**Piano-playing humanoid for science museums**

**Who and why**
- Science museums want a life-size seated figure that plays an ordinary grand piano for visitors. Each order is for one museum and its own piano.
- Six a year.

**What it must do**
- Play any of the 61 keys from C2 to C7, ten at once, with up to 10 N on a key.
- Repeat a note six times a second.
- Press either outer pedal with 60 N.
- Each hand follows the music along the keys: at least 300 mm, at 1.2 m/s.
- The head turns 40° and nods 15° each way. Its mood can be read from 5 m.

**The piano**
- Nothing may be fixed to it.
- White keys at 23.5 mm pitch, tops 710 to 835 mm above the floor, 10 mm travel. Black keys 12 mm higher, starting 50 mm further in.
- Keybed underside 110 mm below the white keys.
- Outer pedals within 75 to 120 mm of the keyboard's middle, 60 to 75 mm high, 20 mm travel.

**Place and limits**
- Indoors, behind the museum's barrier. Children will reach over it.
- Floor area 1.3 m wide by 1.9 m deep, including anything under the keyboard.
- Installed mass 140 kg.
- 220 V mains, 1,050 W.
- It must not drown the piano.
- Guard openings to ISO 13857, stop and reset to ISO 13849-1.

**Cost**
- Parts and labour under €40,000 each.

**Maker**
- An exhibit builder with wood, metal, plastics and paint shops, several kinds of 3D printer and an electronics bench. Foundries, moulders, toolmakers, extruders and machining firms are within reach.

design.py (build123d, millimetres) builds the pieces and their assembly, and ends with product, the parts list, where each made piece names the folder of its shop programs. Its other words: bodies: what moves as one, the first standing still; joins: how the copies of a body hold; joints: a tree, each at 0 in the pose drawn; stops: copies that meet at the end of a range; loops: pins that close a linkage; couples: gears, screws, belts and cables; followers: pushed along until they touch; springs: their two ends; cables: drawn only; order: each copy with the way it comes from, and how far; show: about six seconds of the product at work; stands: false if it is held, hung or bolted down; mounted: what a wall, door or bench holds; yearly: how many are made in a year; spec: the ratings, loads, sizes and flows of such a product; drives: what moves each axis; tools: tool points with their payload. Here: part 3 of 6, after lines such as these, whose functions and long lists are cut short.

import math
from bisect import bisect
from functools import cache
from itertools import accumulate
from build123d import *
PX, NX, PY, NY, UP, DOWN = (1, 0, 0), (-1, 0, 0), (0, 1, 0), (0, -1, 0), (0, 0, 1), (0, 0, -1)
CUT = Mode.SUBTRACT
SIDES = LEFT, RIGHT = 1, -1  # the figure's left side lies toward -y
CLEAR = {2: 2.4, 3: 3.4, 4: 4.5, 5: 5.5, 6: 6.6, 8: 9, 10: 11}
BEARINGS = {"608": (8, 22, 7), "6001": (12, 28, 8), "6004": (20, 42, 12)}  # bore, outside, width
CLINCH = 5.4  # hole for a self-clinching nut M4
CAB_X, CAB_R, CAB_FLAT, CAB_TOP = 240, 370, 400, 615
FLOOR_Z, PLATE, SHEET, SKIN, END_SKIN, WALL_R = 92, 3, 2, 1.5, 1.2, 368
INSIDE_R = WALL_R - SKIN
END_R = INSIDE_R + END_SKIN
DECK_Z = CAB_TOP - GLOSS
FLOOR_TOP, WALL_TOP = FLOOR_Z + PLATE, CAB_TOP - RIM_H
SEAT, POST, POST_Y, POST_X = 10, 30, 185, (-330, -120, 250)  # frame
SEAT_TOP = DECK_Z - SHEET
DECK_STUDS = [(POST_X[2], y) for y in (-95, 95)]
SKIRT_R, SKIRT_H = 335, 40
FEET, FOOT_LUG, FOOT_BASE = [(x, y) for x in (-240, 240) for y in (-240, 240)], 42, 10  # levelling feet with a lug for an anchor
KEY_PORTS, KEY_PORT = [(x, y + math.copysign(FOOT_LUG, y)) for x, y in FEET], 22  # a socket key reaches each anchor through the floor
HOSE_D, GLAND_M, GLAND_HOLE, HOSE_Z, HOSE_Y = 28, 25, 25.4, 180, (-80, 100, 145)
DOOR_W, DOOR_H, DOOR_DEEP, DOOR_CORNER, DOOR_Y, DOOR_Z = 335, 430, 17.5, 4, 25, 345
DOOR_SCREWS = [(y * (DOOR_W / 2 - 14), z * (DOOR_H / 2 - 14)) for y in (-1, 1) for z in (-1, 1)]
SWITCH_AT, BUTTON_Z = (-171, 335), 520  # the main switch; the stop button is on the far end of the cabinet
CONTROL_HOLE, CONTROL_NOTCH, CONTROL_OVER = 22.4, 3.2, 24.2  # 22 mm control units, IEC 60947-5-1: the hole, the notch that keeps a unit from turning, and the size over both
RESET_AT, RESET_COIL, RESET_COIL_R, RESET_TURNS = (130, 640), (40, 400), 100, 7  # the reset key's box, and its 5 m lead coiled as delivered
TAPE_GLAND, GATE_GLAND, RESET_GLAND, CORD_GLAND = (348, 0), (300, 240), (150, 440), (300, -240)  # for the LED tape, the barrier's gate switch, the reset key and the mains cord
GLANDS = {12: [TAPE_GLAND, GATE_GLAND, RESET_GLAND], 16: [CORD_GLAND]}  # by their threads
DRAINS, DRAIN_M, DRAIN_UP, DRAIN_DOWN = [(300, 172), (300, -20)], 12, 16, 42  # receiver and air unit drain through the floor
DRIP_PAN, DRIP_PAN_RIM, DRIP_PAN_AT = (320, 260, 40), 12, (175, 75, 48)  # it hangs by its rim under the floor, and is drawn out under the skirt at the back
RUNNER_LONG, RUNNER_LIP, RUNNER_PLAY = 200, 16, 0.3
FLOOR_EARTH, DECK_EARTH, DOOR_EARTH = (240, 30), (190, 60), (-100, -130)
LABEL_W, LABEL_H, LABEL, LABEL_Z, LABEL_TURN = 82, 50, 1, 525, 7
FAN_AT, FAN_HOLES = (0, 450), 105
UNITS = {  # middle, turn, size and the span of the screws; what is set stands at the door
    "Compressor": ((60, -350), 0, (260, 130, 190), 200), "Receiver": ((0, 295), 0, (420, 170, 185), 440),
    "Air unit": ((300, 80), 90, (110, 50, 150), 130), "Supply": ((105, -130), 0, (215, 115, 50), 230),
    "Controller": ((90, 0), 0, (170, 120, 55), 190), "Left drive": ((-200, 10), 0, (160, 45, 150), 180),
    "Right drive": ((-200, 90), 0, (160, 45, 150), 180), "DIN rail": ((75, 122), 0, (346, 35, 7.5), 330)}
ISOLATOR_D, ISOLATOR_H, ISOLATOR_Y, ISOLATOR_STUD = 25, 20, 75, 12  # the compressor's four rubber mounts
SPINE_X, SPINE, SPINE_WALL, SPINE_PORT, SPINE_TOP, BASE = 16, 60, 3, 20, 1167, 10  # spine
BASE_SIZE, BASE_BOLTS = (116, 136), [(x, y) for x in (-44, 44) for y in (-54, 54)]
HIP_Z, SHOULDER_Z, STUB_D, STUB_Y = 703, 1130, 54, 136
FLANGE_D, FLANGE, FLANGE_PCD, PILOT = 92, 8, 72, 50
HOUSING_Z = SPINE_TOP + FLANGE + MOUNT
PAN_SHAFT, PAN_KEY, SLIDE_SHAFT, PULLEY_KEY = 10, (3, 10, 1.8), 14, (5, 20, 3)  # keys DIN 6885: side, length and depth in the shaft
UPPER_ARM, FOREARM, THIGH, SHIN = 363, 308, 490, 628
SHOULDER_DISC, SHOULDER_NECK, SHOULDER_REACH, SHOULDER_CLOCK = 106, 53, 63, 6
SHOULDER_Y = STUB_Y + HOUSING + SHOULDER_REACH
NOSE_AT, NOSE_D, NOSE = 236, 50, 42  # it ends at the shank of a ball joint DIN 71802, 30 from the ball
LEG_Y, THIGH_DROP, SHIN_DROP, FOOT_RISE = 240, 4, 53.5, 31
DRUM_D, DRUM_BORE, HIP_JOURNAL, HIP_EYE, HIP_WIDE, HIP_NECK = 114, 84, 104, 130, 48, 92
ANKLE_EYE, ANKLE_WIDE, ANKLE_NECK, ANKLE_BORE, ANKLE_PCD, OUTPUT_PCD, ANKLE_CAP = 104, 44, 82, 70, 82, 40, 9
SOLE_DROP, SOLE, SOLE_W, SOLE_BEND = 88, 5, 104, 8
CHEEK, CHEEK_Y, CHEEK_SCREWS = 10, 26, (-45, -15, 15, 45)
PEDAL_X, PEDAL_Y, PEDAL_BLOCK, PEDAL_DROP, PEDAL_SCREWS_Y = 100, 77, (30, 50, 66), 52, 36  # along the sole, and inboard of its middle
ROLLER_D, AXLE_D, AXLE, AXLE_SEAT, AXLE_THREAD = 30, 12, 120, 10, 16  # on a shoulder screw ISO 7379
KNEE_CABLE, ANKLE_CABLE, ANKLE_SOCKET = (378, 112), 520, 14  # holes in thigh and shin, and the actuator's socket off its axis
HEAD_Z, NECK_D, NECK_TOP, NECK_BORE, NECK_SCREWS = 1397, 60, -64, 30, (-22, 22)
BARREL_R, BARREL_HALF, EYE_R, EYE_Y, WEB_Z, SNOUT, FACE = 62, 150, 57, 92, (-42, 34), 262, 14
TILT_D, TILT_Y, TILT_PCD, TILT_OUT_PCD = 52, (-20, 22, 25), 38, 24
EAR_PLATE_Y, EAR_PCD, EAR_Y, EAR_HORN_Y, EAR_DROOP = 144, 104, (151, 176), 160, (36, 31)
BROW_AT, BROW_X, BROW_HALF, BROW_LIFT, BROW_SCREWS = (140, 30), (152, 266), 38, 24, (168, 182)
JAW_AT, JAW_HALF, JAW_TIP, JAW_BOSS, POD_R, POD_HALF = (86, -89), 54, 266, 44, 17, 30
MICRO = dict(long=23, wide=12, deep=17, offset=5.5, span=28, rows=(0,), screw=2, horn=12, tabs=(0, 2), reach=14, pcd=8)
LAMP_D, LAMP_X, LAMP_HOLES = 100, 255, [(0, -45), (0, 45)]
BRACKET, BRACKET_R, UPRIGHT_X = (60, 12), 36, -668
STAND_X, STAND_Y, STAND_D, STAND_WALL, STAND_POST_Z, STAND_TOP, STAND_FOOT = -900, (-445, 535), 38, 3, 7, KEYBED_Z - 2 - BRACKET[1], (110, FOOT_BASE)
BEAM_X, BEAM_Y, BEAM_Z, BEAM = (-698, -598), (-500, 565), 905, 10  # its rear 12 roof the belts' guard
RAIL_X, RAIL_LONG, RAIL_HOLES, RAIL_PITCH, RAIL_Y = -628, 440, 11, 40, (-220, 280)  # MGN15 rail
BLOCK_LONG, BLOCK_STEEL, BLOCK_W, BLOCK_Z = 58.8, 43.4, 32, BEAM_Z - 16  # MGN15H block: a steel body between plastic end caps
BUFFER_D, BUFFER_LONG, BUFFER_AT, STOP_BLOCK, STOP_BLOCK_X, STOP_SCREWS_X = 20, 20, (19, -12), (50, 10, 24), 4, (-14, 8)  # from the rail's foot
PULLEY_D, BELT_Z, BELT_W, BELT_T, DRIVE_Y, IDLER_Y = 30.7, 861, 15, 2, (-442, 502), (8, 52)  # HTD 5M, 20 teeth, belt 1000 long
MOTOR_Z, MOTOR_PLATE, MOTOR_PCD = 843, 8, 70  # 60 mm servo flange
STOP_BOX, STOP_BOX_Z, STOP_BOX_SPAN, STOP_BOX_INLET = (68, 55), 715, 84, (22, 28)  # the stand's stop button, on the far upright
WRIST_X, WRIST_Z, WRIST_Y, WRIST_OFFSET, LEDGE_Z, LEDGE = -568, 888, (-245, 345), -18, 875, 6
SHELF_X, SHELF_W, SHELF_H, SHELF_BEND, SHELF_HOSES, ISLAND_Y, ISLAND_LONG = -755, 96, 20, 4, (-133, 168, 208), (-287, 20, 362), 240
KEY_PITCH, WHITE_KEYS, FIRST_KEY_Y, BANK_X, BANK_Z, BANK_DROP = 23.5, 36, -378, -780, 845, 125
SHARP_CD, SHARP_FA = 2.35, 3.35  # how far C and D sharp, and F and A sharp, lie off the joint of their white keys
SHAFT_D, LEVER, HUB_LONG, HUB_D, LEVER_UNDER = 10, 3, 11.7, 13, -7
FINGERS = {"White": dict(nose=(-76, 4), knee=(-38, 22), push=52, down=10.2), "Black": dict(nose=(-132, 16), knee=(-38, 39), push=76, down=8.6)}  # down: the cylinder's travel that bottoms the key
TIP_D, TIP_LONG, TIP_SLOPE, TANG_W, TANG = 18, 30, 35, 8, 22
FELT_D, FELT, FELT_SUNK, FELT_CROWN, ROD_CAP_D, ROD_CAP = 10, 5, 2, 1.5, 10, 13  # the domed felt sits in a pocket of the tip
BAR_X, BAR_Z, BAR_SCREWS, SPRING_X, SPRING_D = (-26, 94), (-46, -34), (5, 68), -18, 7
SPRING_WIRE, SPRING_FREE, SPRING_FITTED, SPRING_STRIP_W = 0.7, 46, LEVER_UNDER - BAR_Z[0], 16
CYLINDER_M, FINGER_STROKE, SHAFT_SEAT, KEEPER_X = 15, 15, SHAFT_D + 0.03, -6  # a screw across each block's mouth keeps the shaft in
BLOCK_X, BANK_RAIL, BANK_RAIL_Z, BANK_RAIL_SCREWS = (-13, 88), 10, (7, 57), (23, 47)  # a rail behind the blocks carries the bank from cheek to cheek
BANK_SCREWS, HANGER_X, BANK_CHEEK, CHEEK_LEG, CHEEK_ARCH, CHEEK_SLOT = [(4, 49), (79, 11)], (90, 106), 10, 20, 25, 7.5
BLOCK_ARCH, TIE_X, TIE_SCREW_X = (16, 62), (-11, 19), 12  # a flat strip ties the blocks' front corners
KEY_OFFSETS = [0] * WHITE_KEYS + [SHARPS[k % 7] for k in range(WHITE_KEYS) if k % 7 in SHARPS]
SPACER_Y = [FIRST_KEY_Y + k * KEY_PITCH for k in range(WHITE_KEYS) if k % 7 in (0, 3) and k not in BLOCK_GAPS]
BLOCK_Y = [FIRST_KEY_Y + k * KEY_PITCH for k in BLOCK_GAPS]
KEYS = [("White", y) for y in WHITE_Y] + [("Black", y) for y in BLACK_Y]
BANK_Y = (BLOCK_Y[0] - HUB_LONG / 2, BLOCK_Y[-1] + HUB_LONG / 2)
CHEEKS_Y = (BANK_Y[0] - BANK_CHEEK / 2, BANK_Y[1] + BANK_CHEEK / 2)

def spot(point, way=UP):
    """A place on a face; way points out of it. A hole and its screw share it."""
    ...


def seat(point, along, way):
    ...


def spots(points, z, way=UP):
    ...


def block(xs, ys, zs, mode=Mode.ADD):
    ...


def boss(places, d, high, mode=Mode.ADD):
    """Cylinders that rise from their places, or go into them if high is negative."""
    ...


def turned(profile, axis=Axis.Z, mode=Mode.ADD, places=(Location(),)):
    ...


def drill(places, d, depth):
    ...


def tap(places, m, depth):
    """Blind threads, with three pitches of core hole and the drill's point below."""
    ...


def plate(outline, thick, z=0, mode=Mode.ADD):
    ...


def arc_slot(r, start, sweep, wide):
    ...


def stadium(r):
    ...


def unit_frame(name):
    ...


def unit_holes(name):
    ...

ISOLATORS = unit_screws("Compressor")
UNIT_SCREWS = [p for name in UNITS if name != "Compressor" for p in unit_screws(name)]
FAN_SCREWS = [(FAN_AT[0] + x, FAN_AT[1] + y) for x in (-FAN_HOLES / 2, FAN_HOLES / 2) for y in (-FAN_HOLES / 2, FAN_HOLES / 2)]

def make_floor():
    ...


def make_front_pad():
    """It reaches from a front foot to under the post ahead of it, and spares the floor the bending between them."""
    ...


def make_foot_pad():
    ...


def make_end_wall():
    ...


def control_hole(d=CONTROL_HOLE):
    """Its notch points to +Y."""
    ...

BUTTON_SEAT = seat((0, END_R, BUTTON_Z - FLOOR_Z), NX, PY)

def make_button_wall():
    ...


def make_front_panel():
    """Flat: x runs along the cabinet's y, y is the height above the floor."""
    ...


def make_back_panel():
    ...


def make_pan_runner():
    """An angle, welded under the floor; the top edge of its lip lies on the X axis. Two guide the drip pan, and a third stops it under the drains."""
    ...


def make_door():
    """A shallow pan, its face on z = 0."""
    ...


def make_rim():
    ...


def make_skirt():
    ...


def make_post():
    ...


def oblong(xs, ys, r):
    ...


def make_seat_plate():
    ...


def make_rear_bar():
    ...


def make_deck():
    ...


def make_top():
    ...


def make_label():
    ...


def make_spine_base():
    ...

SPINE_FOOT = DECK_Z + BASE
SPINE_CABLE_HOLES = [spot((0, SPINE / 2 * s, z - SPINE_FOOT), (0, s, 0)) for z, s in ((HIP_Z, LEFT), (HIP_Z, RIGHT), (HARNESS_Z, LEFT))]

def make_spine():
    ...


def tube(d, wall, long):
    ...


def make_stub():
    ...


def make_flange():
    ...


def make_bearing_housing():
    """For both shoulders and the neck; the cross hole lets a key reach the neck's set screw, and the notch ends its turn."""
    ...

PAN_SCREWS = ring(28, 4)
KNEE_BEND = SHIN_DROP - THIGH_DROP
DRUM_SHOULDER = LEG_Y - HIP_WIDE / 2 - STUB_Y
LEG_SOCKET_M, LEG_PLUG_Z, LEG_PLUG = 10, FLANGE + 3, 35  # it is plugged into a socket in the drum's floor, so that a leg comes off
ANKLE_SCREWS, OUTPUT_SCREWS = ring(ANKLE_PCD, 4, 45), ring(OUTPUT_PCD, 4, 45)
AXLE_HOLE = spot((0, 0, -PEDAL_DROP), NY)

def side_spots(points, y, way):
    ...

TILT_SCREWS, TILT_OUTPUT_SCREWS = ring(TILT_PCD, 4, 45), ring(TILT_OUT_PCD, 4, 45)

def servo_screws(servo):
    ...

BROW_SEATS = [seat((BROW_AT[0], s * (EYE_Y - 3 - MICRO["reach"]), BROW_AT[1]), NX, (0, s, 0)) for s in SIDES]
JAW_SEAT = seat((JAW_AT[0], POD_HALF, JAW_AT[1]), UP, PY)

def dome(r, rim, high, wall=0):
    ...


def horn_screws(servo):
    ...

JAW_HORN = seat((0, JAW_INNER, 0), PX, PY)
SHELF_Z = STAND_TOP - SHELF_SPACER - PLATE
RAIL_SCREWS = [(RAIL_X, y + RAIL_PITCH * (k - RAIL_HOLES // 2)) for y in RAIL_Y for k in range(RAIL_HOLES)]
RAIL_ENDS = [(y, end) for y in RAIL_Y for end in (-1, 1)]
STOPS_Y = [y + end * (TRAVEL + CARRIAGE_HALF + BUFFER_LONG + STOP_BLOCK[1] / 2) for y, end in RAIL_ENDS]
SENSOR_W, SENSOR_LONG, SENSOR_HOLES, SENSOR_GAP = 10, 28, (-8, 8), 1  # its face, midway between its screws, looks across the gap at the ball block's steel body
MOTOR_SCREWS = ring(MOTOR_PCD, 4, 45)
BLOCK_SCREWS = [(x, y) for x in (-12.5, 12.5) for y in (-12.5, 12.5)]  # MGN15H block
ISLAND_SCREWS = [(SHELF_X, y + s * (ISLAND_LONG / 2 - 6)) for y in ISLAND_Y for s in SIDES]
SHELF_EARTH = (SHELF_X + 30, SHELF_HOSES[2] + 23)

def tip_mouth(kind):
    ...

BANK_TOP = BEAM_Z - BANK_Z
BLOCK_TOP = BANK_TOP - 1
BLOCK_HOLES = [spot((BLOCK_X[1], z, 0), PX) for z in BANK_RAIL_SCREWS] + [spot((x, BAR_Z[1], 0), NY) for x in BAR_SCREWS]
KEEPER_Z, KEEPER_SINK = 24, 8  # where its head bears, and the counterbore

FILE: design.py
KEEPER_MOUTH, KEEPER_HOLE, KEEPER_THREAD = (spot((KEEPER_X, z, 0), PY) for z in (BLOCK_TOP, KEEPER_Z, -SHAFT_SEAT / 2))
TIE_HOLE, TIE_SCREWS = spot((TIE_SCREW_X, BLOCK_TOP, 0), PY), spots([(TIE_SCREW_X, y) for y in BLOCK_Y], BLOCK_TOP + PLATE)


def bank_outline():
    """The arch clears the white fingers' cylinders."""
    (front, rear), foot, (x0, x1) = BLOCK_X, BAR_Z[1], BLOCK_ARCH
    with BuildSketch() as s:
        Polygon((front, foot), (x0, foot), (x0, CHEEK_ARCH), (x1, CHEEK_ARCH), (x1, foot), (rear, foot), (rear, BLOCK_TOP), (front, BLOCK_TOP), align=None)
        fillet([v for v in s.vertices() if abs(v.Y - CHEEK_ARCH) < 0.1], 6)
    return s.sketch


def make_bank_block():
    """Its seat is open to the front, so that the shaft goes in and out with all its fingers."""
    with BuildPart() as p:
        plate(bank_outline(), HUB_LONG, -HUB_LONG / 2)
        drill([spot((0, 0, HUB_LONG / 2))], SHAFT_SEAT, HUB_LONG)
        block((BLOCK_X[0], 0), (-SHAFT_SEAT / 2, SHAFT_SEAT / 2), (-HUB_LONG, HUB_LONG), CUT)
        drill([KEEPER_MOUTH], KEEPER_SINK, BLOCK_TOP - KEEPER_Z)
        drill([KEEPER_HOLE], CLEAR[4], KEEPER_Z)
        tap([KEEPER_THREAD], 4, 13)
        tap([TIE_HOLE], 4, 9)
        drill(spots(BANK_SCREWS, HUB_LONG / 2), 6, HUB_LONG)
        tap(BLOCK_HOLES, 5, 12)
    return p.part


CYLINDERS = [(FINGERS[kind]["push"], y) for kind, y in KEYS]
SPRING_SEATS = [(SPRING_X, y) for _, y in KEYS]
BAR_FIXINGS = [(x, y) for y in BLOCK_Y for x in BAR_SCREWS]
SPRING_SCREWS = [(SPRING_X, FIRST_KEY_Y + k * KEY_PITCH) for k in range(0, WHITE_KEYS, 7)]
BANK_RAIL_HOLES = [spot((BLOCK_X[1] + BANK_RAIL, y, z), PX) for y in BLOCK_Y for z in BANK_RAIL_SCREWS]


def make_cylinder_bar():
    with BuildPart() as p:
        block(BAR_X, BANK_Y, BAR_Z)
        thick = BAR_Z[1] - BAR_Z[0]
        drill(spots(CYLINDERS, BAR_Z[1]), CYLINDER_M, thick)  # M15 x 1.5 for the pin cylinders
        drill(spots(SPRING_SEATS, BAR_Z[1]), SPRING_D + 0.5, thick)
        drill(spots(SPRING_SCREWS, BAR_Z[1]), 4, thick)
        drill(spots(BAR_FIXINGS, BAR_Z[1]), CLEAR[5], thick)
    return p.part


def make_spring_strip():
    """The springs go in last, from below; its screws draw it up against them."""
    with BuildPart() as p:
        block((SPRING_X - SPRING_STRIP_W / 2, SPRING_X + SPRING_STRIP_W / 2), BANK_Y, (BAR_Z[0] - PLATE, BAR_Z[0]))
        drill(spots(SPRING_SCREWS, BAR_Z[0]), CLEAR[4], PLATE)
    return p.part


def make_bank_rail():
    with BuildPart() as p:
        block((BLOCK_X[1], BLOCK_X[1] + BANK_RAIL), BANK_Y, BANK_RAIL_Z)
        drill(BANK_RAIL_HOLES, CLEAR[5], BANK_RAIL)
    return p.part


def make_bank_tie():
    with BuildPart() as p:
        block(TIE_X, BANK_Y, (BLOCK_TOP, BLOCK_TOP + PLATE))
        drill(TIE_SCREWS, CLEAR[4], PLATE)
    return p.part


HANGER_HOLES = [spot((x, BANK_TOP, 0), PY) for x in HANGER_X]


def make_bank_cheek():
    """Hangs from the beam; the bank's end block is clamped in the slots of its two legs."""
    (x0, y0), (x1, y1) = [(x, y - BANK_DROP - CHEEK_LEG + 2) for x, y in BANK_SCREWS]
    half, rear = CHEEK_LEG / 2, HANGER_X[1] + 7
    with BuildPart() as p:
        with BuildSketch() as s:
            Polygon((x0 - half, BANK_TOP), (x0 - half, y0), (x0 + half, y0), (x0 + half, CHEEK_ARCH), (x1 - half, CHEEK_ARCH), (x1 - half, y1), (x1 + half, y1), (x1 + half, CHEEK_ARCH),
                    (rear, CHEEK_ARCH + 10), (rear, BANK_TOP), align=None)
            fillet(s.vertices(), 4)
            with Locations(*((x, y - BANK_DROP / 2) for x, y in BANK_SCREWS)):
                SlotOverall(BANK_DROP + 6, CHEEK_SLOT, rotation=90, mode=CUT)
        extrude(amount=BANK_CHEEK / 2, both=True)
        tap(HANGER_HOLES, 5, 12)
    return p.part


# Standard parts

ORIGIN = [Location()]


def hex_socket(across_flats, top, deep):
    with BuildSketch(Plane.XY.offset(top)) as s:
        RegularPolygon(across_flats / 2, 6, major_radius=False)
    extrude(s.sketch, -deep, mode=CUT)


def shank(m, long):
    return [(m / 2, 0.12 * m - long), (0.39 * m, -long), (0, -long)]


@cache
def cap_screw(m, long):
    with BuildPart() as p:
        r = {2: 3.8, 3: 5.5, 4: 7, 5: 8.5, 6: 10, 8: 13, 10: 16}[m] / 2
        turned([(0, m), (r, m), (r, 0), (m / 2, 0), *shank(m, long)])
        hex_socket({2: 1.5, 3: 2.5, 4: 3, 5: 4, 6: 5, 8: 6, 10: 8}[m], m, 0.5 * m)
    return p.part


@cache
def button(m, long):
    with BuildPart() as p:
        turned([(0, 0.55 * m), (0.38 * m, 0.55 * m), (0.86 * m, 0.22 * m), (0.95 * m, 0.08 * m), (0.95 * m, 0), (m / 2, 0), *shank(m, long)])
        hex_socket(0.6 * m, 0.55 * m, 0.35 * m)
    return p.part


@cache
def sunk(m, long):
    with BuildPart() as p:
        turned([(0, 0), (1.12 * m, 0), (m / 2, -0.62 * m), *shank(m, long)])
        hex_socket(0.62 * m, 0, 0.42 * m)
    return p.part


@cache
def tapper(d, long):
    with BuildPart() as p:
        turned([(0, 0.83 * d), (0.62 * d, 0.83 * d), (0.95 * d, 0.45 * d), (0.95 * d, 0), (d / 2, 0), (d / 2, 0.8 * d - long), (0.1 * d, -long), (0, -long)])
    return p.part


@cache
def grub(m, long):
    with BuildPart() as p:
        turned([(0, 0), (m / 2, 0), *shank(m, long)])
        hex_socket(m / 2, 0, 0.4 * long)
    return p.part


@cache
def round_part(*profile):
    with BuildPart() as p:
        turned(profile)
    return p.part


def sleeve(bore, d, z0, z1):
    return round_part((bore / 2, z0), (d / 2, z0), (d / 2, z1), (bore / 2, z1))


def dowel(d, long):
    return round_part((0, 0), (d / 2, 0), (d / 2, long), (0, long))


def inner_ring(name):
    bore, d, wide = BEARINGS[name]
    return sleeve(bore, bore + 0.32 * (d - bore), 0, wide)


def outer_ring(name):
    bore, d, wide = BEARINGS[name]
    return sleeve(bore + 0.32 * (d - bore) + 0.1, d, 0, wide)


def hexagon(across_flats, z0, z1):
    with BuildSketch() as s:
        RegularPolygon(across_flats / 2, 6, major_radius=False)
    plate(s.sketch, z1 - z0, z0)


@cache
def nut(m, across_flats, high):
    with BuildPart() as p:
        hexagon(across_flats, 0, high)
        boss(ORIGIN, m, high, CUT)
    return p.part


@cache
def nyloc(m, across_flats, high, top):
    with BuildPart() as p:
        hexagon(across_flats, 0, high)
        boss(ORIGIN, across_flats - 1, top)
        boss(ORIGIN, m, top, CUT)
    return p.part


def clinch_nut():
    return round_part((2, -0.9), (CLINCH / 2, -0.9), (CLINCH / 2, 0), (3.95, 0), (3.95, 2), (2, 2))


def clinch_stud(long):
    return round_part((0, 0), (2, 0), (2, long - 0.5), (1.55, long), (0, long))


@cache
def anchor():  # an M8 bolt in a drop-in sleeve; what lies in the floor is left off
    with BuildPart() as p:
        hexagon(13, 0, 5.3)
        boss(ORIGIN, 8, -FOOT_BASE)
    return p.part


@cache
def hex_spacer(m, long):
    with BuildPart() as p:
        hexagon({4: 7, 5: 8}[m], -long, 0)
        boss(ORIGIN, m, 8)
        drill([spot((0, 0, -long), DOWN)], m, 11)
    return p.part


@cache
def circlip():
    with BuildPart() as p:
        tube(25, 3, 1.2)
        block((0, 20), (-1.5, 1.5), (0, 2), CUT)
    return p.part


# Bought units, none of them shown inside

@cache
def unit(name):
    _, _, (long, wide, high), span = UNITS[name]
    with BuildPart() as p:
        half = ISOLATOR_Y + 13 if name == "Compressor" else min(wide, 60) / 2
        block((-span / 2 - 8, span / 2 + 8), (-half, half), (0, 2))
        if name == "Compressor":
            boss([spot((-long / 2, 0, 62), PX)], 116, long)
            for x in (-85, 85):
                block((x - 40, x + 40), (-wide / 2 + 20, wide / 2 - 20), (0, high - 30))
                block((x - 45, x + 45), (-wide / 2 + 10, wide / 2 - 10), (high - 30, high))
        elif name == "Receiver":
            boss([spot((-long / 2, 0, high - wide / 2), PX)], wide, long)
            fillet(p.edges().filter_by(GeomType.CIRCLE), 60)
            for x in (-120, 120):
                block((x - 10, x + 10), (-30, 30), (0, 30))
        elif name == "DIN rail":  # 35 mm top hat
            block((-long / 2, long / 2), (-wide / 2, wide / 2), (0, high))
            block((-long, long), (-12.5, 12.5), (2, high), CUT)
        else:
            block((-long / 2, long / 2), (-wide / 2, wide / 2), (0, high))
        drill(spots(unit_holes(name), 2), CLEAR[6 if name == "Compressor" else 4], 2)
    return p.part


def drain_outlet():
    """A push-in fitting above the floor, and a diffuser below it."""
    r = DRAIN_M / 2
    with BuildPart() as p:
        turned([(0, -DRAIN_DOWN), (5, -DRAIN_DOWN), (5, -12), (r, -12), (r, DRAIN_UP), (0, DRAIN_UP)])
        hexagon(17, 0, 5)
        drill([spot((0, 0, DRAIN_UP))], 4, DRAIN_UP + DRAIN_DOWN)
        drill([spot((0, 0, DRAIN_UP))], 6, 14)
    return p.part


def drip_pan():  # its draft is left off
    """The underside of its rim lies on z = 0."""
    long, wide, high = DRIP_PAN
    outline = lambda inset: oblong((inset - long / 2, long / 2 - inset), (inset - wide / 2, wide / 2 - inset), 30 - inset)
    with BuildPart() as p:
        plate(outline(0), SHEET)
        plate(outline(DRIP_PAN_RIM), high, SHEET - high)
        plate(outline(DRIP_PAN_RIM + SHEET), high, 2 * SHEET - high, CUT)
    return p.part


def isolator():
    r, top = ISOLATOR_D / 2, ISOLATOR_H
    return round_part((0, -ISOLATOR_STUD), (3, -ISOLATOR_STUD), (3, 0), (r, 0), (r, top), (3, top), (3, top + ISOLATOR_STUD), (0, top + ISOLATOR_STUD))


def blind_grommet():
    r, lip = KEY_PORT / 2, KEY_PORT / 2 + 0.8
    return round_part((0, 1.5), (lip, 1.5), (lip, 0), (r, 0), (r, -PLATE), (lip, -PLATE), (r - 1, -PLATE - 2), (0, -PLATE - 2))


@cache
def din_unit(wide, high):
    with BuildPart() as p:
        block((-wide / 2, wide / 2), (-42, 42), (3, high - 20))
        block((-wide / 2, wide / 2), (-22, 22), (high - 20, high))
        block((-wide, wide), (-17.5, 17.5), (0, 7.5), CUT)
    return p.part


@cache
def fan():
    with BuildPart() as p:
        plate(oblong((-60, 60), (-60, 60), 6), 25)
        turned([(22, 2), (57, 2), (57, 25), (22, 25)], mode=CUT)
        for turn in (45, 135, 225, 315):
            plate(arc_slot(40, turn - 15, 30, 28), 2, mode=CUT)
        drill(spots([(x - FAN_AT[0], y - FAN_AT[1]) for x, y in FAN_SCREWS], 25), CLEAR[4], 25)
    return p.part


@cache
def levelling_foot():
    with BuildPart() as p:
        turned([(0, 0), (25, 0), (25, FOOT_BASE), (9, 16), (9, 22), (5, 22), (5, FLOOR_Z + 10), (0, FLOOR_Z + 10)])
        plate(oblong((-12, 12), (0, FOOT_LUG + 12), 10), FOOT_BASE)
        drill([spot((0, FOOT_LUG, FOOT_BASE))], CLEAR[8], FOOT_BASE)
    return p.part


@cache
def led_tape():
    with BuildPart() as p:
        plate(stadium(SKIRT_R + 2), 10)
        plate(stadium(SKIRT_R), 10, mode=CUT)
    return p.part


def control_lug(deep):
    """Under a control unit's bezel; it lies in the notch of the hole."""
    half = CONTROL_NOTCH / 2 - 0.15
    block((-half, half), (0, CONTROL_OVER - CONTROL_HOLE / 2 - 0.2), (-deep, 0))


@cache
def main_switch():
    with BuildPart() as p:
        plate(oblong((-22, 22), (-22, 22), 4), 6)
        boss(ORIGIN, 22, -50)
        control_lug(SKIN - 0.1)
        plate(oblong((-5, 5), (-17, 17), 4), 18, 6)
    return p.part


def stop_button():
    with BuildPart() as p:
        turned([(0, -50), (11, -50), (11, 0), (15, 0), (15, 8), (9, 8), (9, 16), (20, 16), (20, 24), (12, 30), (0, 30)])
        control_lug(END_SKIN)
    return p.part


def reset_switch():
    with BuildPart() as p:
        turned([(0, -50), (11, -50), (11, 0), (15, 0), (15, 8), (11, 12), (0, 12)])
        block((-1, 1), (-4, 4), (6, 12), CUT)
        control_lug(END_SKIN)
    return p.part


def stop_box():
    side, high = STOP_BOX
    with BuildPart() as p:
        plate(oblong((-side / 2, side / 2), (-side / 2, side / 2), 5), high)
        plate(oblong((-STOP_BOX_SPAN / 2 - 6, STOP_BOX_SPAN / 2 + 6), (-12, 12), 4), PLATE)
        plate(oblong(*[(PLATE - side / 2, side / 2 - PLATE)] * 2, 2), high - PLATE - 8, PLATE, CUT)
        plate(control_hole(22), 8, high - 8, CUT)
        drill([spot((-side / 2, *STOP_BOX_INLET), NX)], 5.5, PLATE)
        drill(spots([(s * STOP_BOX_SPAN / 2, 0) for s in SIDES], PLATE), CLEAR[4], PLATE)
    return p.part


def earth_lug():
    with BuildPart() as p:
        boss(ORIGIN, 8, 0.8)
        block((-9, 0), (-2, 2), (0, 0.8))
        boss([spot((-16, 0, 2), PX)], 4, 8)
        drill([spot((0, 0, 0.8))], 4.3, 0.8)
    return p.part


def cable_gland(m):
    across_flats, r, high, bore = {12: (15, 8.3, 22, 4.5), 16: (19, 10.6, 25, 8)}[m]
    with BuildPart() as p:
        turned([(0, -8), (m / 2, -8), (m / 2, 5.5), (r, 5.5), (r, high - 6), (m / 2, high), (0, high)])
        hexagon(across_flats, 0, 3.5)
        drill([spot((0, 0, high))], bore, high + 8)
    return p.part


def grommet():
    r, lip = SPINE_PORT / 2, SPINE_PORT / 2 + 2.5
    return round_part((7, 2), (lip, 2), (lip, 0), (r, 0), (r, -SPINE_WALL), (lip, -SPINE_WALL), (lip, -SPINE_WALL - 2), (7, -SPINE_WALL - 2))


def hose_gland():
    return round_part((10, -12), (GLAND_M / 2, -12), (GLAND_M / 2, 0), (17, 0), (17, 26), (HOSE_D / 2 + 0.2, 26), (HOSE_D / 2 + 0.2, 6), (10, 6))


@cache
def pan_motor():
    with BuildPart() as p:
        turned([(0, -112), (18, -112), (18, 0), (11, 0), (11, 2), (PAN_SHAFT / 2 + 0.05, 2), (PAN_SHAFT / 2 + 0.05, -10), (0, -10)])
        drill(spots(PAN_SCREWS, 0), 3, 8)
    return p.part


def key_bar(shaft, key, z, mode=Mode.ADD):
    """A parallel key on a shaft's -X side, from z upward; cut, it is the key's seat."""
    side, long, deep = key
    block((deep - shaft / 2, deep - shaft / 2 - side), (-side / 2, side / 2), (z, z + long), mode)


def parallel_key(shaft, key, z):
    with BuildPart() as p:
        key_bar(shaft, key, z)
    return p.part


PAN_KEY_Z, PULLEY_KEY_Z = 9.3, 12  # on their shafts


@cache
def pan_shaft():
    with BuildPart() as p:
        boss([spot((0, 0, -10))], PAN_SHAFT - 0.02, 30)
        key_bar(PAN_SHAFT, PAN_KEY, PAN_KEY_Z, CUT)
    return p.part


@cache
def tilt_case():
    """Its back lies on z = 0."""
    long = TILT_Y[1] - TILT_Y[0]
    with BuildPart() as p:
        turned([(0, 6), (4, 6), (4, 0), (TILT_D / 2, 0), (TILT_D / 2, long), (17.05, long), (17.05, long - 8), (0, long - 8)])
        drill(spots(TILT_SCREWS, 0, DOWN), 3, 8)
    return p.part


@cache
def output_flange(d, zs, screws, m):
    with BuildPart() as p:
        boss([spot((0, 0, zs[0]))], d, zs[1] - zs[0])
        drill(spots(screws, zs[1]), m, 9)
    return p.part


ANKLE_BACK = -ANKLE_WIDE / 2 - 14
ANKLE_PLUG = seat((ANKLE_SOCKET, 0, ANKLE_BACK), PX, DOWN)


@cache
def ankle_case():
    """Its keyed socket stands on the back cover."""
    face = ANKLE_WIDE / 2
    with BuildPart() as p:
        turned([(0, ANKLE_BACK), (30, ANKLE_BACK), (34, -face - 5), (47, -face - 5), (47, -face), (ANKLE_BORE / 2 - 0.02, -face), (ANKLE_BORE / 2 - 0.02, face), (26.05, face), (26.05, face - 10), (0, face - 10)])
        drill(spots(ANKLE_SCREWS, -face), CLEAR[4], 5)
        boss([ANKLE_PLUG], 8, 7)
    return p.part


def ankle_plug():
    """Its lead leaves toward +X."""
    with BuildPart() as p:
        boss(ORIGIN, 11, 20)
        boss([spot((0, 0, 15), PX)], 9, 22)
        drill([spot((0, 0, 0), DOWN)], 8, 8)
    return p.part


def leg_socket():
    with BuildPart() as p:
        turned([(0, -2), (LEG_SOCKET_M / 2, -2), (LEG_SOCKET_M / 2, FLANGE), (4, FLANGE), (4, LEG_PLUG_Z + 7), (0, LEG_PLUG_Z + 7)])
        hexagon(13, FLANGE, LEG_PLUG_Z)
    return p.part


def leg_plug():
    return round_part((4, 0), (5.5, 0), (5.5, LEG_PLUG - 12), (3.5, LEG_PLUG), (0, LEG_PLUG), (0, 8), (4, 8))


def servo_case(servo):
    """Its output lies on the z axis."""
    xs, half = (-servo["offset"], servo["long"] - servo["offset"]), servo["wide"] / 2
    tab = servo["tabs"]
    (x0, _), *_, (x1, _) = sorted(servo_screws(servo))
    with BuildPart() as p:
        plate(oblong(xs, (-half, half), 1), servo["deep"] + servo["reach"] - 8, -servo["deep"])
        block((x0 - 2.5, x1 + 2.5), (1 - half, half - 1), tab)
        drill(spots(servo_screws(servo), tab[1]), CLEAR[servo["screw"]], 2.5)
        drill([spot((0, 0, servo["reach"] - 8))], 6.1, 6)
    return p.part


def servo_horn(servo):
    with BuildPart() as p:
        boss([spot((0, 0, servo["reach"]))], 6, -14)
        boss([spot((0, 0, servo["reach"]))], servo["horn"], -4)
        drill(spots(horn_screws(servo), servo["reach"]), servo["screw"], 4)
    return p.part


def shoulder_screw():
    """ISO 7379, 8 x 10, with an M6 thread."""
    with BuildPart() as p:
        turned([(0, 5.5), (6.5, 5.5), (6.5, 0), (4, 0), (4, -10), (3, -10), (3, -21), (0, -21)])
        hex_socket(4, 5.5, 3)
    return p.part

def pedal_axle():
    """ISO 7379, with an M10 thread."""
    r, end = AXLE_D / 2 - 0.02, -AXLE - AXLE_THREAD
    with BuildPart() as p:
        turned([(0, 9), (9, 9), (9, 0), (r, 0), (r, -AXLE), (5, -AXLE), (5, end), (0, end)])
        hex_socket(6, 9, 5)
    return p.part


WRIST_SHANK, WRIST_FOOT, WRIST_THREAD = FOREARM - NOSE_AT - NOSE, WRIST_Z - LEDGE_Z, 16.5  # DIN 71802, ball 13


@cache
def wrist_socket():
    """Its ball's middle is the origin, and its shank points to -X."""
    with BuildPart() as p:
        Sphere(10)
        boss([spot((-WRIST_SHANK, 0, 0), PX)], 12.5, WRIST_SHANK - 7)
        drill([spot((-WRIST_SHANK, 0, 0), NX)], 8, 15)
        Sphere(6.55, mode=CUT)
        turned([(0, 0), (5.5, -5.5), (11, -5.5), (11, -11), (0, -11)], mode=CUT)
    return p.part


@cache
def wrist_ball():
    foot, end = -WRIST_FOOT, -WRIST_FOOT - WRIST_THREAD
    with BuildPart() as p:
        Sphere(6.5)
        turned([(0, 0), (2.8, 0), (2.8, foot + 5), (4, foot + 3), (4, end), (0, end)])
        hexagon(11, foot, foot + 3)
    return p.part


@cache
def rail():
    with BuildPart() as p:
        block((-7.5, 7.5), (-RAIL_LONG / 2, RAIL_LONG / 2), (-10, 0))
        for s in SIDES:
            block((s * 6, s * 8), (-RAIL_LONG, RAIL_LONG), (-7.5, -5), CUT)
        holes = [(0, y - RAIL_Y[0]) for _, y in RAIL_SCREWS[:RAIL_HOLES]]
        drill(spots(holes, -10, DOWN), 6, 4.5)
        drill(spots(holes, 0), 3.5, 10)
    return p.part


@cache
def ball_block():
    with BuildPart() as p:
        block((-BLOCK_W / 2, BLOCK_W / 2), (-BLOCK_LONG / 2, BLOCK_LONG / 2), (-16, -4))
        block((-7.52, 7.52), (-BLOCK_LONG, BLOCK_LONG), (-10.2, 0), CUT)
        for s in SIDES:
            block((s * 6.1, s * 8), (-BLOCK_LONG / 2, BLOCK_LONG / 2), (-7.48, -5.02))
        drill(spots(BLOCK_SCREWS, -16, DOWN), 3, 4.5)
    return p.part


@cache
def slide_motor():
    """The reducer's flange lies on z = 0, and the motor runs along +Y."""
    with BuildPart() as p:
        plate(oblong((-30, 30), (-30, 30), 4), 72, -72)
        extrude(Plane((0, 30, -42), x_dir=PX, z_dir=PY) * oblong((-29, 29), (-29, 29), 4), 14)
        extrude(Plane((0, 44, -42), x_dir=PX, z_dir=PY) * oblong((-30, 30), (-30, 30), 8), 96)
        boss(ORIGIN, 50, 3)
        drill([spot((0, 0, 3))], 14.1, 20)
        drill(spots(MOTOR_SCREWS, 0), 4, 10)
    return p.part


@cache
def slide_shaft():
    with BuildPart() as p:
        boss([spot((0, 0, -17))], SLIDE_SHAFT, BELT_Z + BELT_W + 2 - MOTOR_Z + 17)
        key_bar(SLIDE_SHAFT, PULLEY_KEY, PULLEY_KEY_Z, CUT)
    return p.part


PULLEY_GRUB = spot((12.5, 0, -5), PX)


@cache
def pulley(bore, hub):  # its teeth and those of the belt are left off
    r = PULLEY_D / 2
    with BuildPart() as p:
        turned([(bore / 2, -1.5), (r + 1.9, -1.5), (r + 1.9, -0.3), (r, -0.3), (r, BELT_W + 0.3), (r + 1.9, BELT_W + 0.3), (r + 1.9, BELT_W + 1.5), (bore / 2, BELT_W + 1.5)])
        if hub:
            turned([(bore / 2, -1.5), (12.5, -1.5), (12.5, -8.5), (bore / 2, -8.5)])
            drill([PULLEY_GRUB], 4, 7)
            side, _, deep = PULLEY_KEY
            block((0, deep - bore / 2 - side - 0.3), (-side / 2, side / 2), (-8.5, BELT_W + 1.5), CUT)
    return p.part


@cache
def belt():
    with BuildPart() as p:
        with BuildSketch():
            SlotCenterToCenter(IDLER_Y[0] - DRIVE_Y[0], PULLEY_D + 2 * BELT_T, rotation=90)
            SlotCenterToCenter(IDLER_Y[0] - DRIVE_Y[0], PULLEY_D, rotation=90, mode=CUT)
        extrude(amount=BELT_W)
    return p.part


@cache
def home_switch():
    with BuildPart() as p:
        Box(SENSOR_W, SENSOR_LONG, SENSOR_W, align=(Align.CENTER, Align.CENTER, Align.MAX))
        drill(spots([(0, y) for y in SENSOR_HOLES], 0), CLEAR[3], SENSOR_W)
    return p.part


def buffer():
    return round_part((0, -STOP_BLOCK[1]), (3, -STOP_BLOCK[1]), (3, 0), (BUFFER_D / 2, 0), (BUFFER_D / 2, BUFFER_LONG), (0, BUFFER_LONG))


ISLAND = (64, 46)  # low enough for the bank at its lowest


@cache
def valve_island():
    """21 valves on a manifold, with a screw hole at each end."""
    wide, high = ISLAND
    with BuildPart() as p:
        block((-wide / 2, wide / 2), (-ISLAND_LONG / 2, ISLAND_LONG / 2), (0, 4))
        block((-wide / 2, wide / 2), (12 - ISLAND_LONG / 2, ISLAND_LONG / 2 - 12), (4, high - 14))
        with Locations((0, 0, high - 7)), GridLocations(0, 10, 1, 21):
            Box(wide - 8, 9, 14)
        drill(spots([(0, s * (ISLAND_LONG / 2 - 6)) for s in SIDES], 4), CLEAR[4], 4)
    return p.part


CYLINDER_FOOT, CYLINDER_TOP, CYLINDER_PORT = BAR_Z[0] - 24, -22, (10, 0, BAR_Z[0] - 20)
ROD_FOOT, ROD_CAP_Z, ROD_THREAD = BAR_Z[0] - 7, LEVER_UNDER - ROD_CAP, 7


@cache
def cylinder_body():
    """Its elbow nipple points to the rear."""
    with BuildPart() as p:
        hexagon(17, BAR_Z[0] - 6, BAR_Z[0])
        turned([(0, CYLINDER_FOOT), (4, CYLINDER_FOOT), (4, BAR_Z[0] - 15), (6, BAR_Z[0] - 15), (6, BAR_Z[0] - 3), (7.5, BAR_Z[0] - 3), (7.5, CYLINDER_TOP), (0, CYLINDER_TOP)])
        boss([spot(CYLINDER_PORT, PX)], 5, -CYLINDER_PORT[0])
        drill([spot((0, 0, CYLINDER_TOP))], 5.06, CYLINDER_TOP - ROD_FOOT)
    return p.part


def cylinder_rod():
    return round_part((0, ROD_FOOT), (2.5, ROD_FOOT), (2.5, ROD_CAP_Z), (2, ROD_CAP_Z), (2, ROD_CAP_Z + ROD_THREAD), (0, ROD_CAP_Z + ROD_THREAD))


def rod_cap():
    r, deep = ROD_CAP_D / 2, ROD_THREAD + 1
    return round_part((0, deep), (2, deep), (2, 0), (r, 0), (r, ROD_CAP), (0, ROD_CAP))


def felt_pad():
    with BuildPart() as p:
        dome(FELT_D / 2, FELT - FELT_CROWN, FELT_CROWN)
    return p.part


# Where everything stands

FRONT = Rot(0, 0, 180)  # +X to the figure's front, +Y to its left
FLAT = Rot(90, 0, 0)  # stands a flat piece up: its y is the height
CAB = Pos(CAB_X, 0, 0)
BOTH_ENDS = [CAB * Pos(0, CAB_FLAT / 2, 0), CAB * FRONT * Pos(0, CAB_FLAT / 2, 0)]
HOOPS = [CAB * Pos(0, -CAB_FLAT / 2, 0), CAB * FRONT * Pos(0, -CAB_FLAT / 2, 0)]
FRONT_PANEL = CAB * seat((-WALL_R, 0, 0), PY, PX)
BACK_PANEL = CAB * seat((INSIDE_R, 0, 0), PY, PX)
DOOR = CAB * seat((WALL_R + DOOR_DEEP, DOOR_Y, DOOR_Z), NY, NX)
DIN = CAB * unit_frame("DIN rail")
DIN_SIZES = {"Bus distributor-1": (54, 70), "Safety relay-1": (23, 100), "Contactor-2": (45, 80), "Contactor-1": (45, 80), "Terminals-1": (50, 50), "Filter-1": (45, 70), "Breaker-1": (36, 75)}  # width, height
DIN_X = {name: end - 157 - wide / 2 for (name, (wide, _)), end in zip(DIN_SIZES.items(), accumulate(wide + 2 for wide, _ in DIN_SIZES.values()))}
STOP = BOTH_ENDS[0] * Pos(0, 0, FLOOR_Z) * BUTTON_SEAT
BUTTON_NUT = BOTH_ENDS[0] * seat((0, math.sqrt(INSIDE_R ** 2 - 27 ** 2 / 3), BUTTON_Z), PX, NY)  # its corners bear on the round wall
RESET = CAB * seat((*RESET_AT, 0), PY, UP)
DRAWER = CAB * Pos(DRIP_PAN_AT)
RUNNERS = [DRAWER * Rot(0, 0, turn) * Pos(0, size / 2 - DRIP_PAN_RIM + play) for turn, size, play in ((0, DRIP_PAN[1], RUNNER_PLAY), (180, DRIP_PAN[1], RUNNER_PLAY), (90, DRIP_PAN[0], 0))]
STAND_STOP = seat((UPRIGHT_X + BRACKET[1] / 2, STAND_Y[1], STOP_BOX_Z), UP, PX)
CAB_FEET = [CAB * Pos(x, y, 0) * Rot(0, 0, 180 * (y < 0)) for x, y in FEET]
EARTHS = {  # the face on which each earth stud's lug lies, and the sheet's thickness
    "Floor-1": (CAB * Pos(*FLOOR_EARTH, FLOOR_TOP), PLATE), "Deck-1": (CAB * seat((*DECK_EARTH, SEAT_TOP), PX, DOWN), SHEET),
    "Door-1": (DOOR * Pos(*DOOR_EARTH, SKIN), SKIN), "Valve shelf-1": (Pos(*SHELF_EARTH, SHELF_Z + PLATE), PLATE)}
LUGS = [at for at, _ in EARTHS.values()]
CLINCH_NUTS = {
    "Floor-1": [CAB * at for at in spots(UNIT_SCREWS + FAN_SCREWS, FLOOR_Z, DOWN)], "Back panel-1": [DOOR * at for at in spots(DOOR_SCREWS, DOOR_DEEP + SKIN)],
    "Valve shelf-1": spots(ISLAND_SCREWS, SHELF_Z, DOWN)}
COLUMN = Pos(SPINE_X, 0, 0)


def outward(side, y, z):
    """On a hip's or shoulder's axis; z points away from the spine, x to the front."""
    return seat((SPINE_X, -side * y, z), NX, (0, -side, 0))


HOUSINGS = [*(outward(s, STUB_Y, SHOULDER_Z) * Rot(0, 0, -s * SHOULDER_CLOCK) for s in SIDES), COLUMN * Pos(0, 0, HOUSING_Z) * FRONT]
DRUMS = [outward(s, STUB_Y, HIP_Z) for s in SIDES]
STUBS = DRUMS + HOUSINGS[:2]
HEAD = COLUMN * Pos(0, 0, HEAD_Z) * FRONT


def arm(side, wrist_y):
    """The frames of shoulder, upper arm and forearm that bring the wrist to its carriage, and the angles of swing and elbow."""
    ahead, across, down = SPINE_X - WRIST_X, -side * SHOULDER_Y - wrist_y, SHOULDER_Z - WRIST_Z
    bend = math.acos((ahead ** 2 + across ** 2 + down ** 2 - UPPER_ARM ** 2 - FOREARM ** 2) / (2 * UPPER_ARM * FOREARM))
    along, above = UPPER_ARM + FOREARM * math.cos(bend), FOREARM * math.sin(bend)
    swing = math.asin(across / along)
    pitch = math.atan2(down, ahead) + math.atan2(above, along * math.cos(swing))
    shoulder = Pos(SPINE_X, -side * SHOULDER_Y, SHOULDER_Z) * FRONT * Rot(0, math.degrees(pitch), 0)
    upper = shoulder * Rot(0, 0, math.degrees(swing))
    return shoulder, upper, upper * Pos(UPPER_ARM, 0, 0) * Rot(0, -math.degrees(bend), 0), math.degrees(swing), math.degrees(bend)


SHOULDERS, UPPERS, FORES, SWINGS, BENDS = zip(*(arm(s, y) for s, y in zip(SIDES, WRIST_Y)))
SHOULDER_FORKS = [at * Rot(0, 0, -90 * s) for s, at in zip(SIDES, SHOULDERS)]
ELBOW_FORKS = [at * Pos(UPPER_ARM, 0, 0) * FRONT * FLAT for at in UPPERS]
ARM_TONGUES = [*UPPERS, *(at * FLAT for at in FORES)]
ARM_PINS = [*SHOULDER_FORKS, *(at * FLAT for at in FORES)]
NOSES = [at * Pos(NOSE_AT, 0, 0) for at in FORES]
WRISTS = [Pos(WRIST_X, y, WRIST_Z) for y in WRIST_Y]

# A leg's frames are flat: +X runs along the link, y lies above it, z is its joint's axis.
THIGHS = [seat((SPINE_X, -s * LEG_Y, HIP_Z), NX, PY) * Rot(0, 0, -THIGH_DROP) for s in SIDES]
SHINS = [at * Pos(THIGH, 0, 0) * Rot(0, 0, -KNEE_BEND) for at in THIGHS]
KNEE_FORKS = [at * Pos(THIGH, 0, 0) * FRONT for at in THIGHS]
ANKLE_EYES = [at * Pos(SHIN, 0, 0) * FRONT for at in SHINS]
OUTER = {LEFT: Rot(180, 0, 0), RIGHT: Location()}  # turns a flat piece's z away from the figure's middle
ANKLES = [at * OUTER[s] for s, at in zip(SIDES, ANKLE_EYES)]
FOOT_FRAMES = [at * Pos(SHIN, 0, 0) * Rot(0, 0, SHIN_DROP + FOOT_RISE) for at in SHINS]
ANKLE_CAPS = [at * OUTER[s] * Pos(0, 0, CHEEK_Y + CHEEK) for s, at in zip(SIDES, FOOT_FRAMES)]
SOLES = [at * Pos(0, -SOLE_DROP, 0) * Rot(-90, 0, 0) for at in FOOT_FRAMES]
PEDAL_BLOCKS = [at * Pos(PEDAL_X, -s * PEDAL_Y, 0) * Rot(0, 0, 90 - 90 * s) for s, at in zip(SIDES, SOLES)]
ROLLERS = [at * AXLE_HOLE for at in PEDAL_BLOCKS]
HIP_CAPS = [at * Pos(0, 0, DRUM_SHOULDER + HIP_WIDE) for at in DRUMS]
HALVES = (Location(), Rot(180, 0, 0))

EARS = [HEAD * Pos(0, s * EAR_Y[0], 0) * Rot(0, 180 - droop, 0) * Rot(-90 * s, 0, 0) for s, droop in zip(SIDES, EAR_DROOP)]
EAR_HORNS = [at * Pos(0, 0, EAR_PLATE_Y - EAR_Y[0]) for at in EARS]
BROWS = [HEAD * Pos(BROW_AT[0], s * EYE_Y, BROW_AT[1]) * Rot(0, -BROW_LIFT, 0) for s in SIDES]
BROW_HORNS = [at * seat((0, -s * (3 + MICRO["reach"]), 0), PX, (0, s, 0)) for s, at in zip(SIDES, BROWS)]
JAW = HEAD * Pos(JAW_AT[0], 0, JAW_AT[1])
MICRO_SEATS = [HEAD * at for at in (*BROW_SEATS, JAW_SEAT)]
MICRO_HORNS = [*BROW_HORNS, JAW * JAW_HORN * Pos(0, 0, -MICRO["reach"])]
TILT = HEAD * seat((0, 0, 0), PX, PY)
EYES = [HEAD * spot((SNOUT + FACE - 1.5, s * EYE_Y, 0), PX) for s in SIDES]
LAMPS = [HEAD * seat((LAMP_X - 1.6, s * EYE_Y, 0), PY, PX) for s in SIDES]

STAND_FEET = [Pos(STAND_X, y, 0) for y in STAND_Y]
BANK = Pos(BANK_X, 0, BANK_Z)
KEY_FRAMES = [BANK * Pos(0, y, 0) for _, y in KEYS]
CYLINDER_FRAMES = [BANK * Pos(x, y, 0) for x, y in CYLINDERS]
FINGERTIPS = [at * Pos(tip_mouth(kind)[0], 0, tip_mouth(kind)[1]) * Rot(0, 90 - TIP_SLOPE, 0) for (kind, _), at in zip(KEYS, KEY_FRAMES)]
BUSH_OFFSETS = KEY_OFFSETS + [0] * len(SPACER_Y)
BUSH_KINDS = [{0: "Finger bush", SHARP_CD: "Sharp bush CD", SHARP_FA: "Sharp bush FA"}[abs(offset)] for offset in BUSH_OFFSETS]
BUSH_FRAMES = [at * Rot(0, 0, 180 * (offset < 0)) * FLAT for offset, at in zip(BUSH_OFFSETS, KEY_FRAMES + [BANK * Pos(0, y, 0) for y in SPACER_Y])]
BUSH_PLACES = {name: [at for kind, at in zip(BUSH_KINDS, BUSH_FRAMES) if kind == name] for name in BUSH_KINDS}
BANK_BLOCKS = [BANK * Pos(0, y, 0) * FLAT for y in BLOCK_Y]
BANK_CLAMPS = [BANK * at for s, y in zip(SIDES, CHEEKS_Y) for at in side_spots(BANK_SCREWS, y - s * BANK_CHEEK / 2, (0, -s, 0))]
STOP_BLOCKS = [Pos(RAIL_X, y, BEAM_Z) for y in STOPS_Y]
BUFFERS = [at * spot((BUFFER_AT[0], -end * STOP_BLOCK[1] / 2, BUFFER_AT[1]), (0, -end, 0)) for at, (_, end) in zip(STOP_BLOCKS, RAIL_ENDS)]
MOTORS = [Pos(RAIL_X, y, MOTOR_Z) * Rot(0, 0, 90 - 90 * s) for s, y in zip(SIDES, DRIVE_Y)]
PULLEYS = [at * Pos(0, 0, BELT_Z - MOTOR_Z) for at in MOTORS]
CARRIAGES = [Pos(RAIL_X, y - WRIST_OFFSET, 0) for y in WRIST_Y]


def each(frames, places):
    return [frame * place for frame in frames for place in places]


def copies(places, shape):
    return [place * shape for place in places]


def on_rail(name):
    return DIN * Pos(DIN_X[name], 0, 0) * din_unit(*DIN_SIZES[name])


if __name__ == "__main__":
    assembly = Compound(children=[
        CAB * Pos(0, 0, FLOOR_Z) * make_floor(),  # Floor-1
        *copies([CAB * Pos(x, y, FLOOR_Z - SEAT) for x, y in FEET[2:]], make_foot_pad()),  # Foot pad
        *copies(each(CAB_FEET[:2], [Pos(0, 0, FLOOR_Z - SEAT)]), make_front_pad()),  # Front pad
        *copies(CAB_FEET, levelling_foot()),  # Levelling foot
        *copies(each(CAB_FEET, [Pos(0, 0, FLOOR_Z - SEAT - 5)]), nut(10, 16, 5)),  # Foot nut
        *copies([at for places in CLINCH_NUTS.values() for at in places], clinch_nut()),  # Clinch nut
        *copies(each(HOOPS, [Pos(0, 0, FLOOR_Z - SKIRT_H)]), make_skirt()),  # Skirt
        CAB * Pos(0, 0, FLOOR_Z - 18) * led_tape(),  # LED tape-1
        *copies([CAB * Pos(x, y, FLOOR_TOP) for x in POST_X for y in (-POST_Y, POST_Y)], make_post()),  # Post
        CAB * Pos(0, 0, SEAT_TOP - SEAT) * make_seat_plate(),  # Seat plate-1
        CAB * Pos(0, 0, SEAT_TOP - SEAT) * make_rear_bar(),  # Rear bar-1
        BOTH_ENDS[0] * Pos(0, 0, FLOOR_Z) * make_button_wall(),  # Button wall-1
        BOTH_ENDS[1] * Pos(0, 0, FLOOR_Z) * make_end_wall(),  # End wall-1
        FRONT_PANEL * make_front_panel(),  # Front panel-1
        BACK_PANEL * make_back_panel(),  # Back panel-1
        DOOR * make_door(),  # Door-1
        *copies(each([DOOR], spots(DOOR_SCREWS, SKIN)), sleeve(4.3, 8, 0, DOOR_DEEP - SKIN)),  # Door spacer
        *copies(each([DOOR], spots(DOOR_SCREWS, 0, DOWN)), button(4, 25)),  # Door screw
        CAB * Pos(0, 0, SEAT_TOP) * make_deck(),  # Deck-1
        *copies(each(HOOPS, [Pos(0, 0, WALL_TOP)]), make_rim()),  # Rim
        *copies(each([CAB], spots(DECK_STUDS, DECK_Z, DOWN)), clinch_stud(20)),  # Deck stud
        *copies(each([CAB], spots(DECK_STUDS, SEAT_TOP - SEAT, DOWN)), nyloc(4, 7, 3.2, 5)),  # Deck nut
        CAB * Pos(0, 0, DECK_Z) * make_top(),  # Top-1
        CAB * Pos(0, -CAB_FLAT / 2, LABEL_Z) * Rot(0, 0, LABEL_TURN - 90 - math.degrees(LABEL_W / END_R) / 2) * make_label(),  # Label plate-1
        *copies(each([CAB], spots(KEY_PORTS, FLOOR_TOP)), blind_grommet()),  # Blind grommet
        CAB * unit_frame("Compressor") * unit("Compressor"),  # Compressor-1
        *copies(each([CAB], spots(ISOLATORS, FLOOR_TOP)), isolator()),  # Rubber mount
        *copies(each([CAB], spots(ISOLATORS, FLOOR_TOP + ISOLATOR_H + 2) + spots(ISOLATORS, FLOOR_Z, DOWN)), nyloc(6, 10, 5.2, 7)),  # Mount nut
        CAB * unit_frame("Receiver") * unit("Receiver"),  # Receiver-1
        CAB * unit_frame("Air unit") * unit("Air unit"),  # Air unit-1
        *copies(each([CAB], spots(DRAINS, FLOOR_TOP)), drain_outlet()),  # Drain outlet
        *copies(each([CAB], spots(DRAINS, FLOOR_Z, DOWN)), nut(DRAIN_M, 15, 5)),  # Drain nut
        *copies(RUNNERS, make_pan_runner()),  # Pan runner
        DRAWER * drip_pan(),  # Drip pan-1
        CAB * unit_frame("Supply") * unit("Supply"),  # Supply-1
        CAB * unit_frame("Controller") * unit("Controller"),  # Controller-1
        *copies([CAB * unit_frame(name) for name in ("Left drive", "Right drive")], unit("Left drive")),  # Servo drive
        DIN * unit("DIN rail"),  # DIN rail-1
        on_rail("Breaker-1"),  # Breaker-1
        on_rail("Filter-1"),  # Filter-1
        on_rail("Terminals-1"),  # Terminals-1
        on_rail("Contactor-1"),  # Contactor-1
        on_rail("Contactor-2"),  # Contactor-2
        on_rail("Safety relay-1"),  # Safety relay-1
        on_rail("Bus distributor-1"),  # Bus distributor-1
        *copies(each([CAB], spots(UNIT_SCREWS, FLOOR_TOP + 2)), cap_screw(4, 8)),  # Unit screw
        *copies([at * Pos(0, 0, -thick) for at, thick in EARTHS.values()], clinch_stud(10)),  # Earth stud
        *copies(LUGS, sleeve(4.3, 8, 0, 0.5)),  # Earth lock washer
        *copies(each(LUGS, [Pos(0, 0, 0.5)]), earth_lug()),  # Earth lug
        *copies(each(LUGS, [Pos(0, 0, 1.3)]), nut(4, 7, 3.2)),  # Earth nut
        *copies(each([CAB], spots(GLANDS[12], FLOOR_TOP)), cable_gland(12)),  # Cable gland
        *copies(each([CAB], spots(GLANDS[12], FLOOR_Z, DOWN)), nut(12, 15, 5)),  # Cable gland nut
        CAB * Pos(*CORD_GLAND, FLOOR_TOP) * cable_gland(16),  # Cord gland-1
        CAB * spot((*CORD_GLAND, FLOOR_Z), DOWN) * nut(16, 19, 5),  # Cord gland nut-1
        CAB * Pos(*FAN_AT, FLOOR_TOP) * fan(),  # Fan-1
        *copies(each([CAB], spots(FAN_SCREWS, FLOOR_TOP + 25)), cap_screw(4, 30)),  # Fan screw
        BACK_PANEL * Pos(*SWITCH_AT, SKIN) * main_switch(),  # Main switch-1
        *copies([STOP, STAND_STOP * Pos(0, 0, STOP_BOX[1])], stop_button()),  # Stop button
        RESET * stop_box(),  # Reset box-1
        RESET * Pos(0, 0, STOP_BOX[1]) * reset_switch(),  # Reset switch-1
        *copies([BACK_PANEL * spot((*SWITCH_AT, 0), DOWN), BUTTON_NUT], nut(22, 27, 5)),  # Panel nut
        *copies(each([FRONT_PANEL], spots([(y, HOSE_Z) for y in HOSE_Y], 0, DOWN)) + spots([(SHELF_X, y) for y in SHELF_HOSES], SHELF_Z, DOWN), hose_gland()),  # Hose gland
        *copies(each([FRONT_PANEL], spots([(y, HOSE_Z) for y in HOSE_Y], SKIN)) + spots([(SHELF_X, y) for y in SHELF_HOSES], SHELF_Z + PLATE), nut(GLAND_M, 30, 5)),  # Gland nut

        COLUMN * Pos(0, 0, DECK_Z) * make_spine_base(),  # Spine base-1
        COLUMN * Pos(0, 0, SPINE_FOOT) * make_spine(),  # Spine-1
        *copies(each(STUBS, [Pos(0, 0, SPINE / 2 - STUB_Y)]), make_stub()),  # Stub
        *copies(each(STUBS, [Pos(0, 0, -FLANGE)]) + [COLUMN * Pos(0, 0, SPINE_TOP)], make_flange()),  # Flange
        *copies(each([COLUMN * Pos(0, 0, SPINE_FOOT)], SPINE_CABLE_HOLES), grommet()),  # Grommet
        *copies(each([COLUMN], spots(BASE_BOLTS, SPINE_FOOT)), cap_screw(10, 25)),  # Spine bolt
        *copies(HOUSINGS, make_bearing_housing()),  # Bearing housing
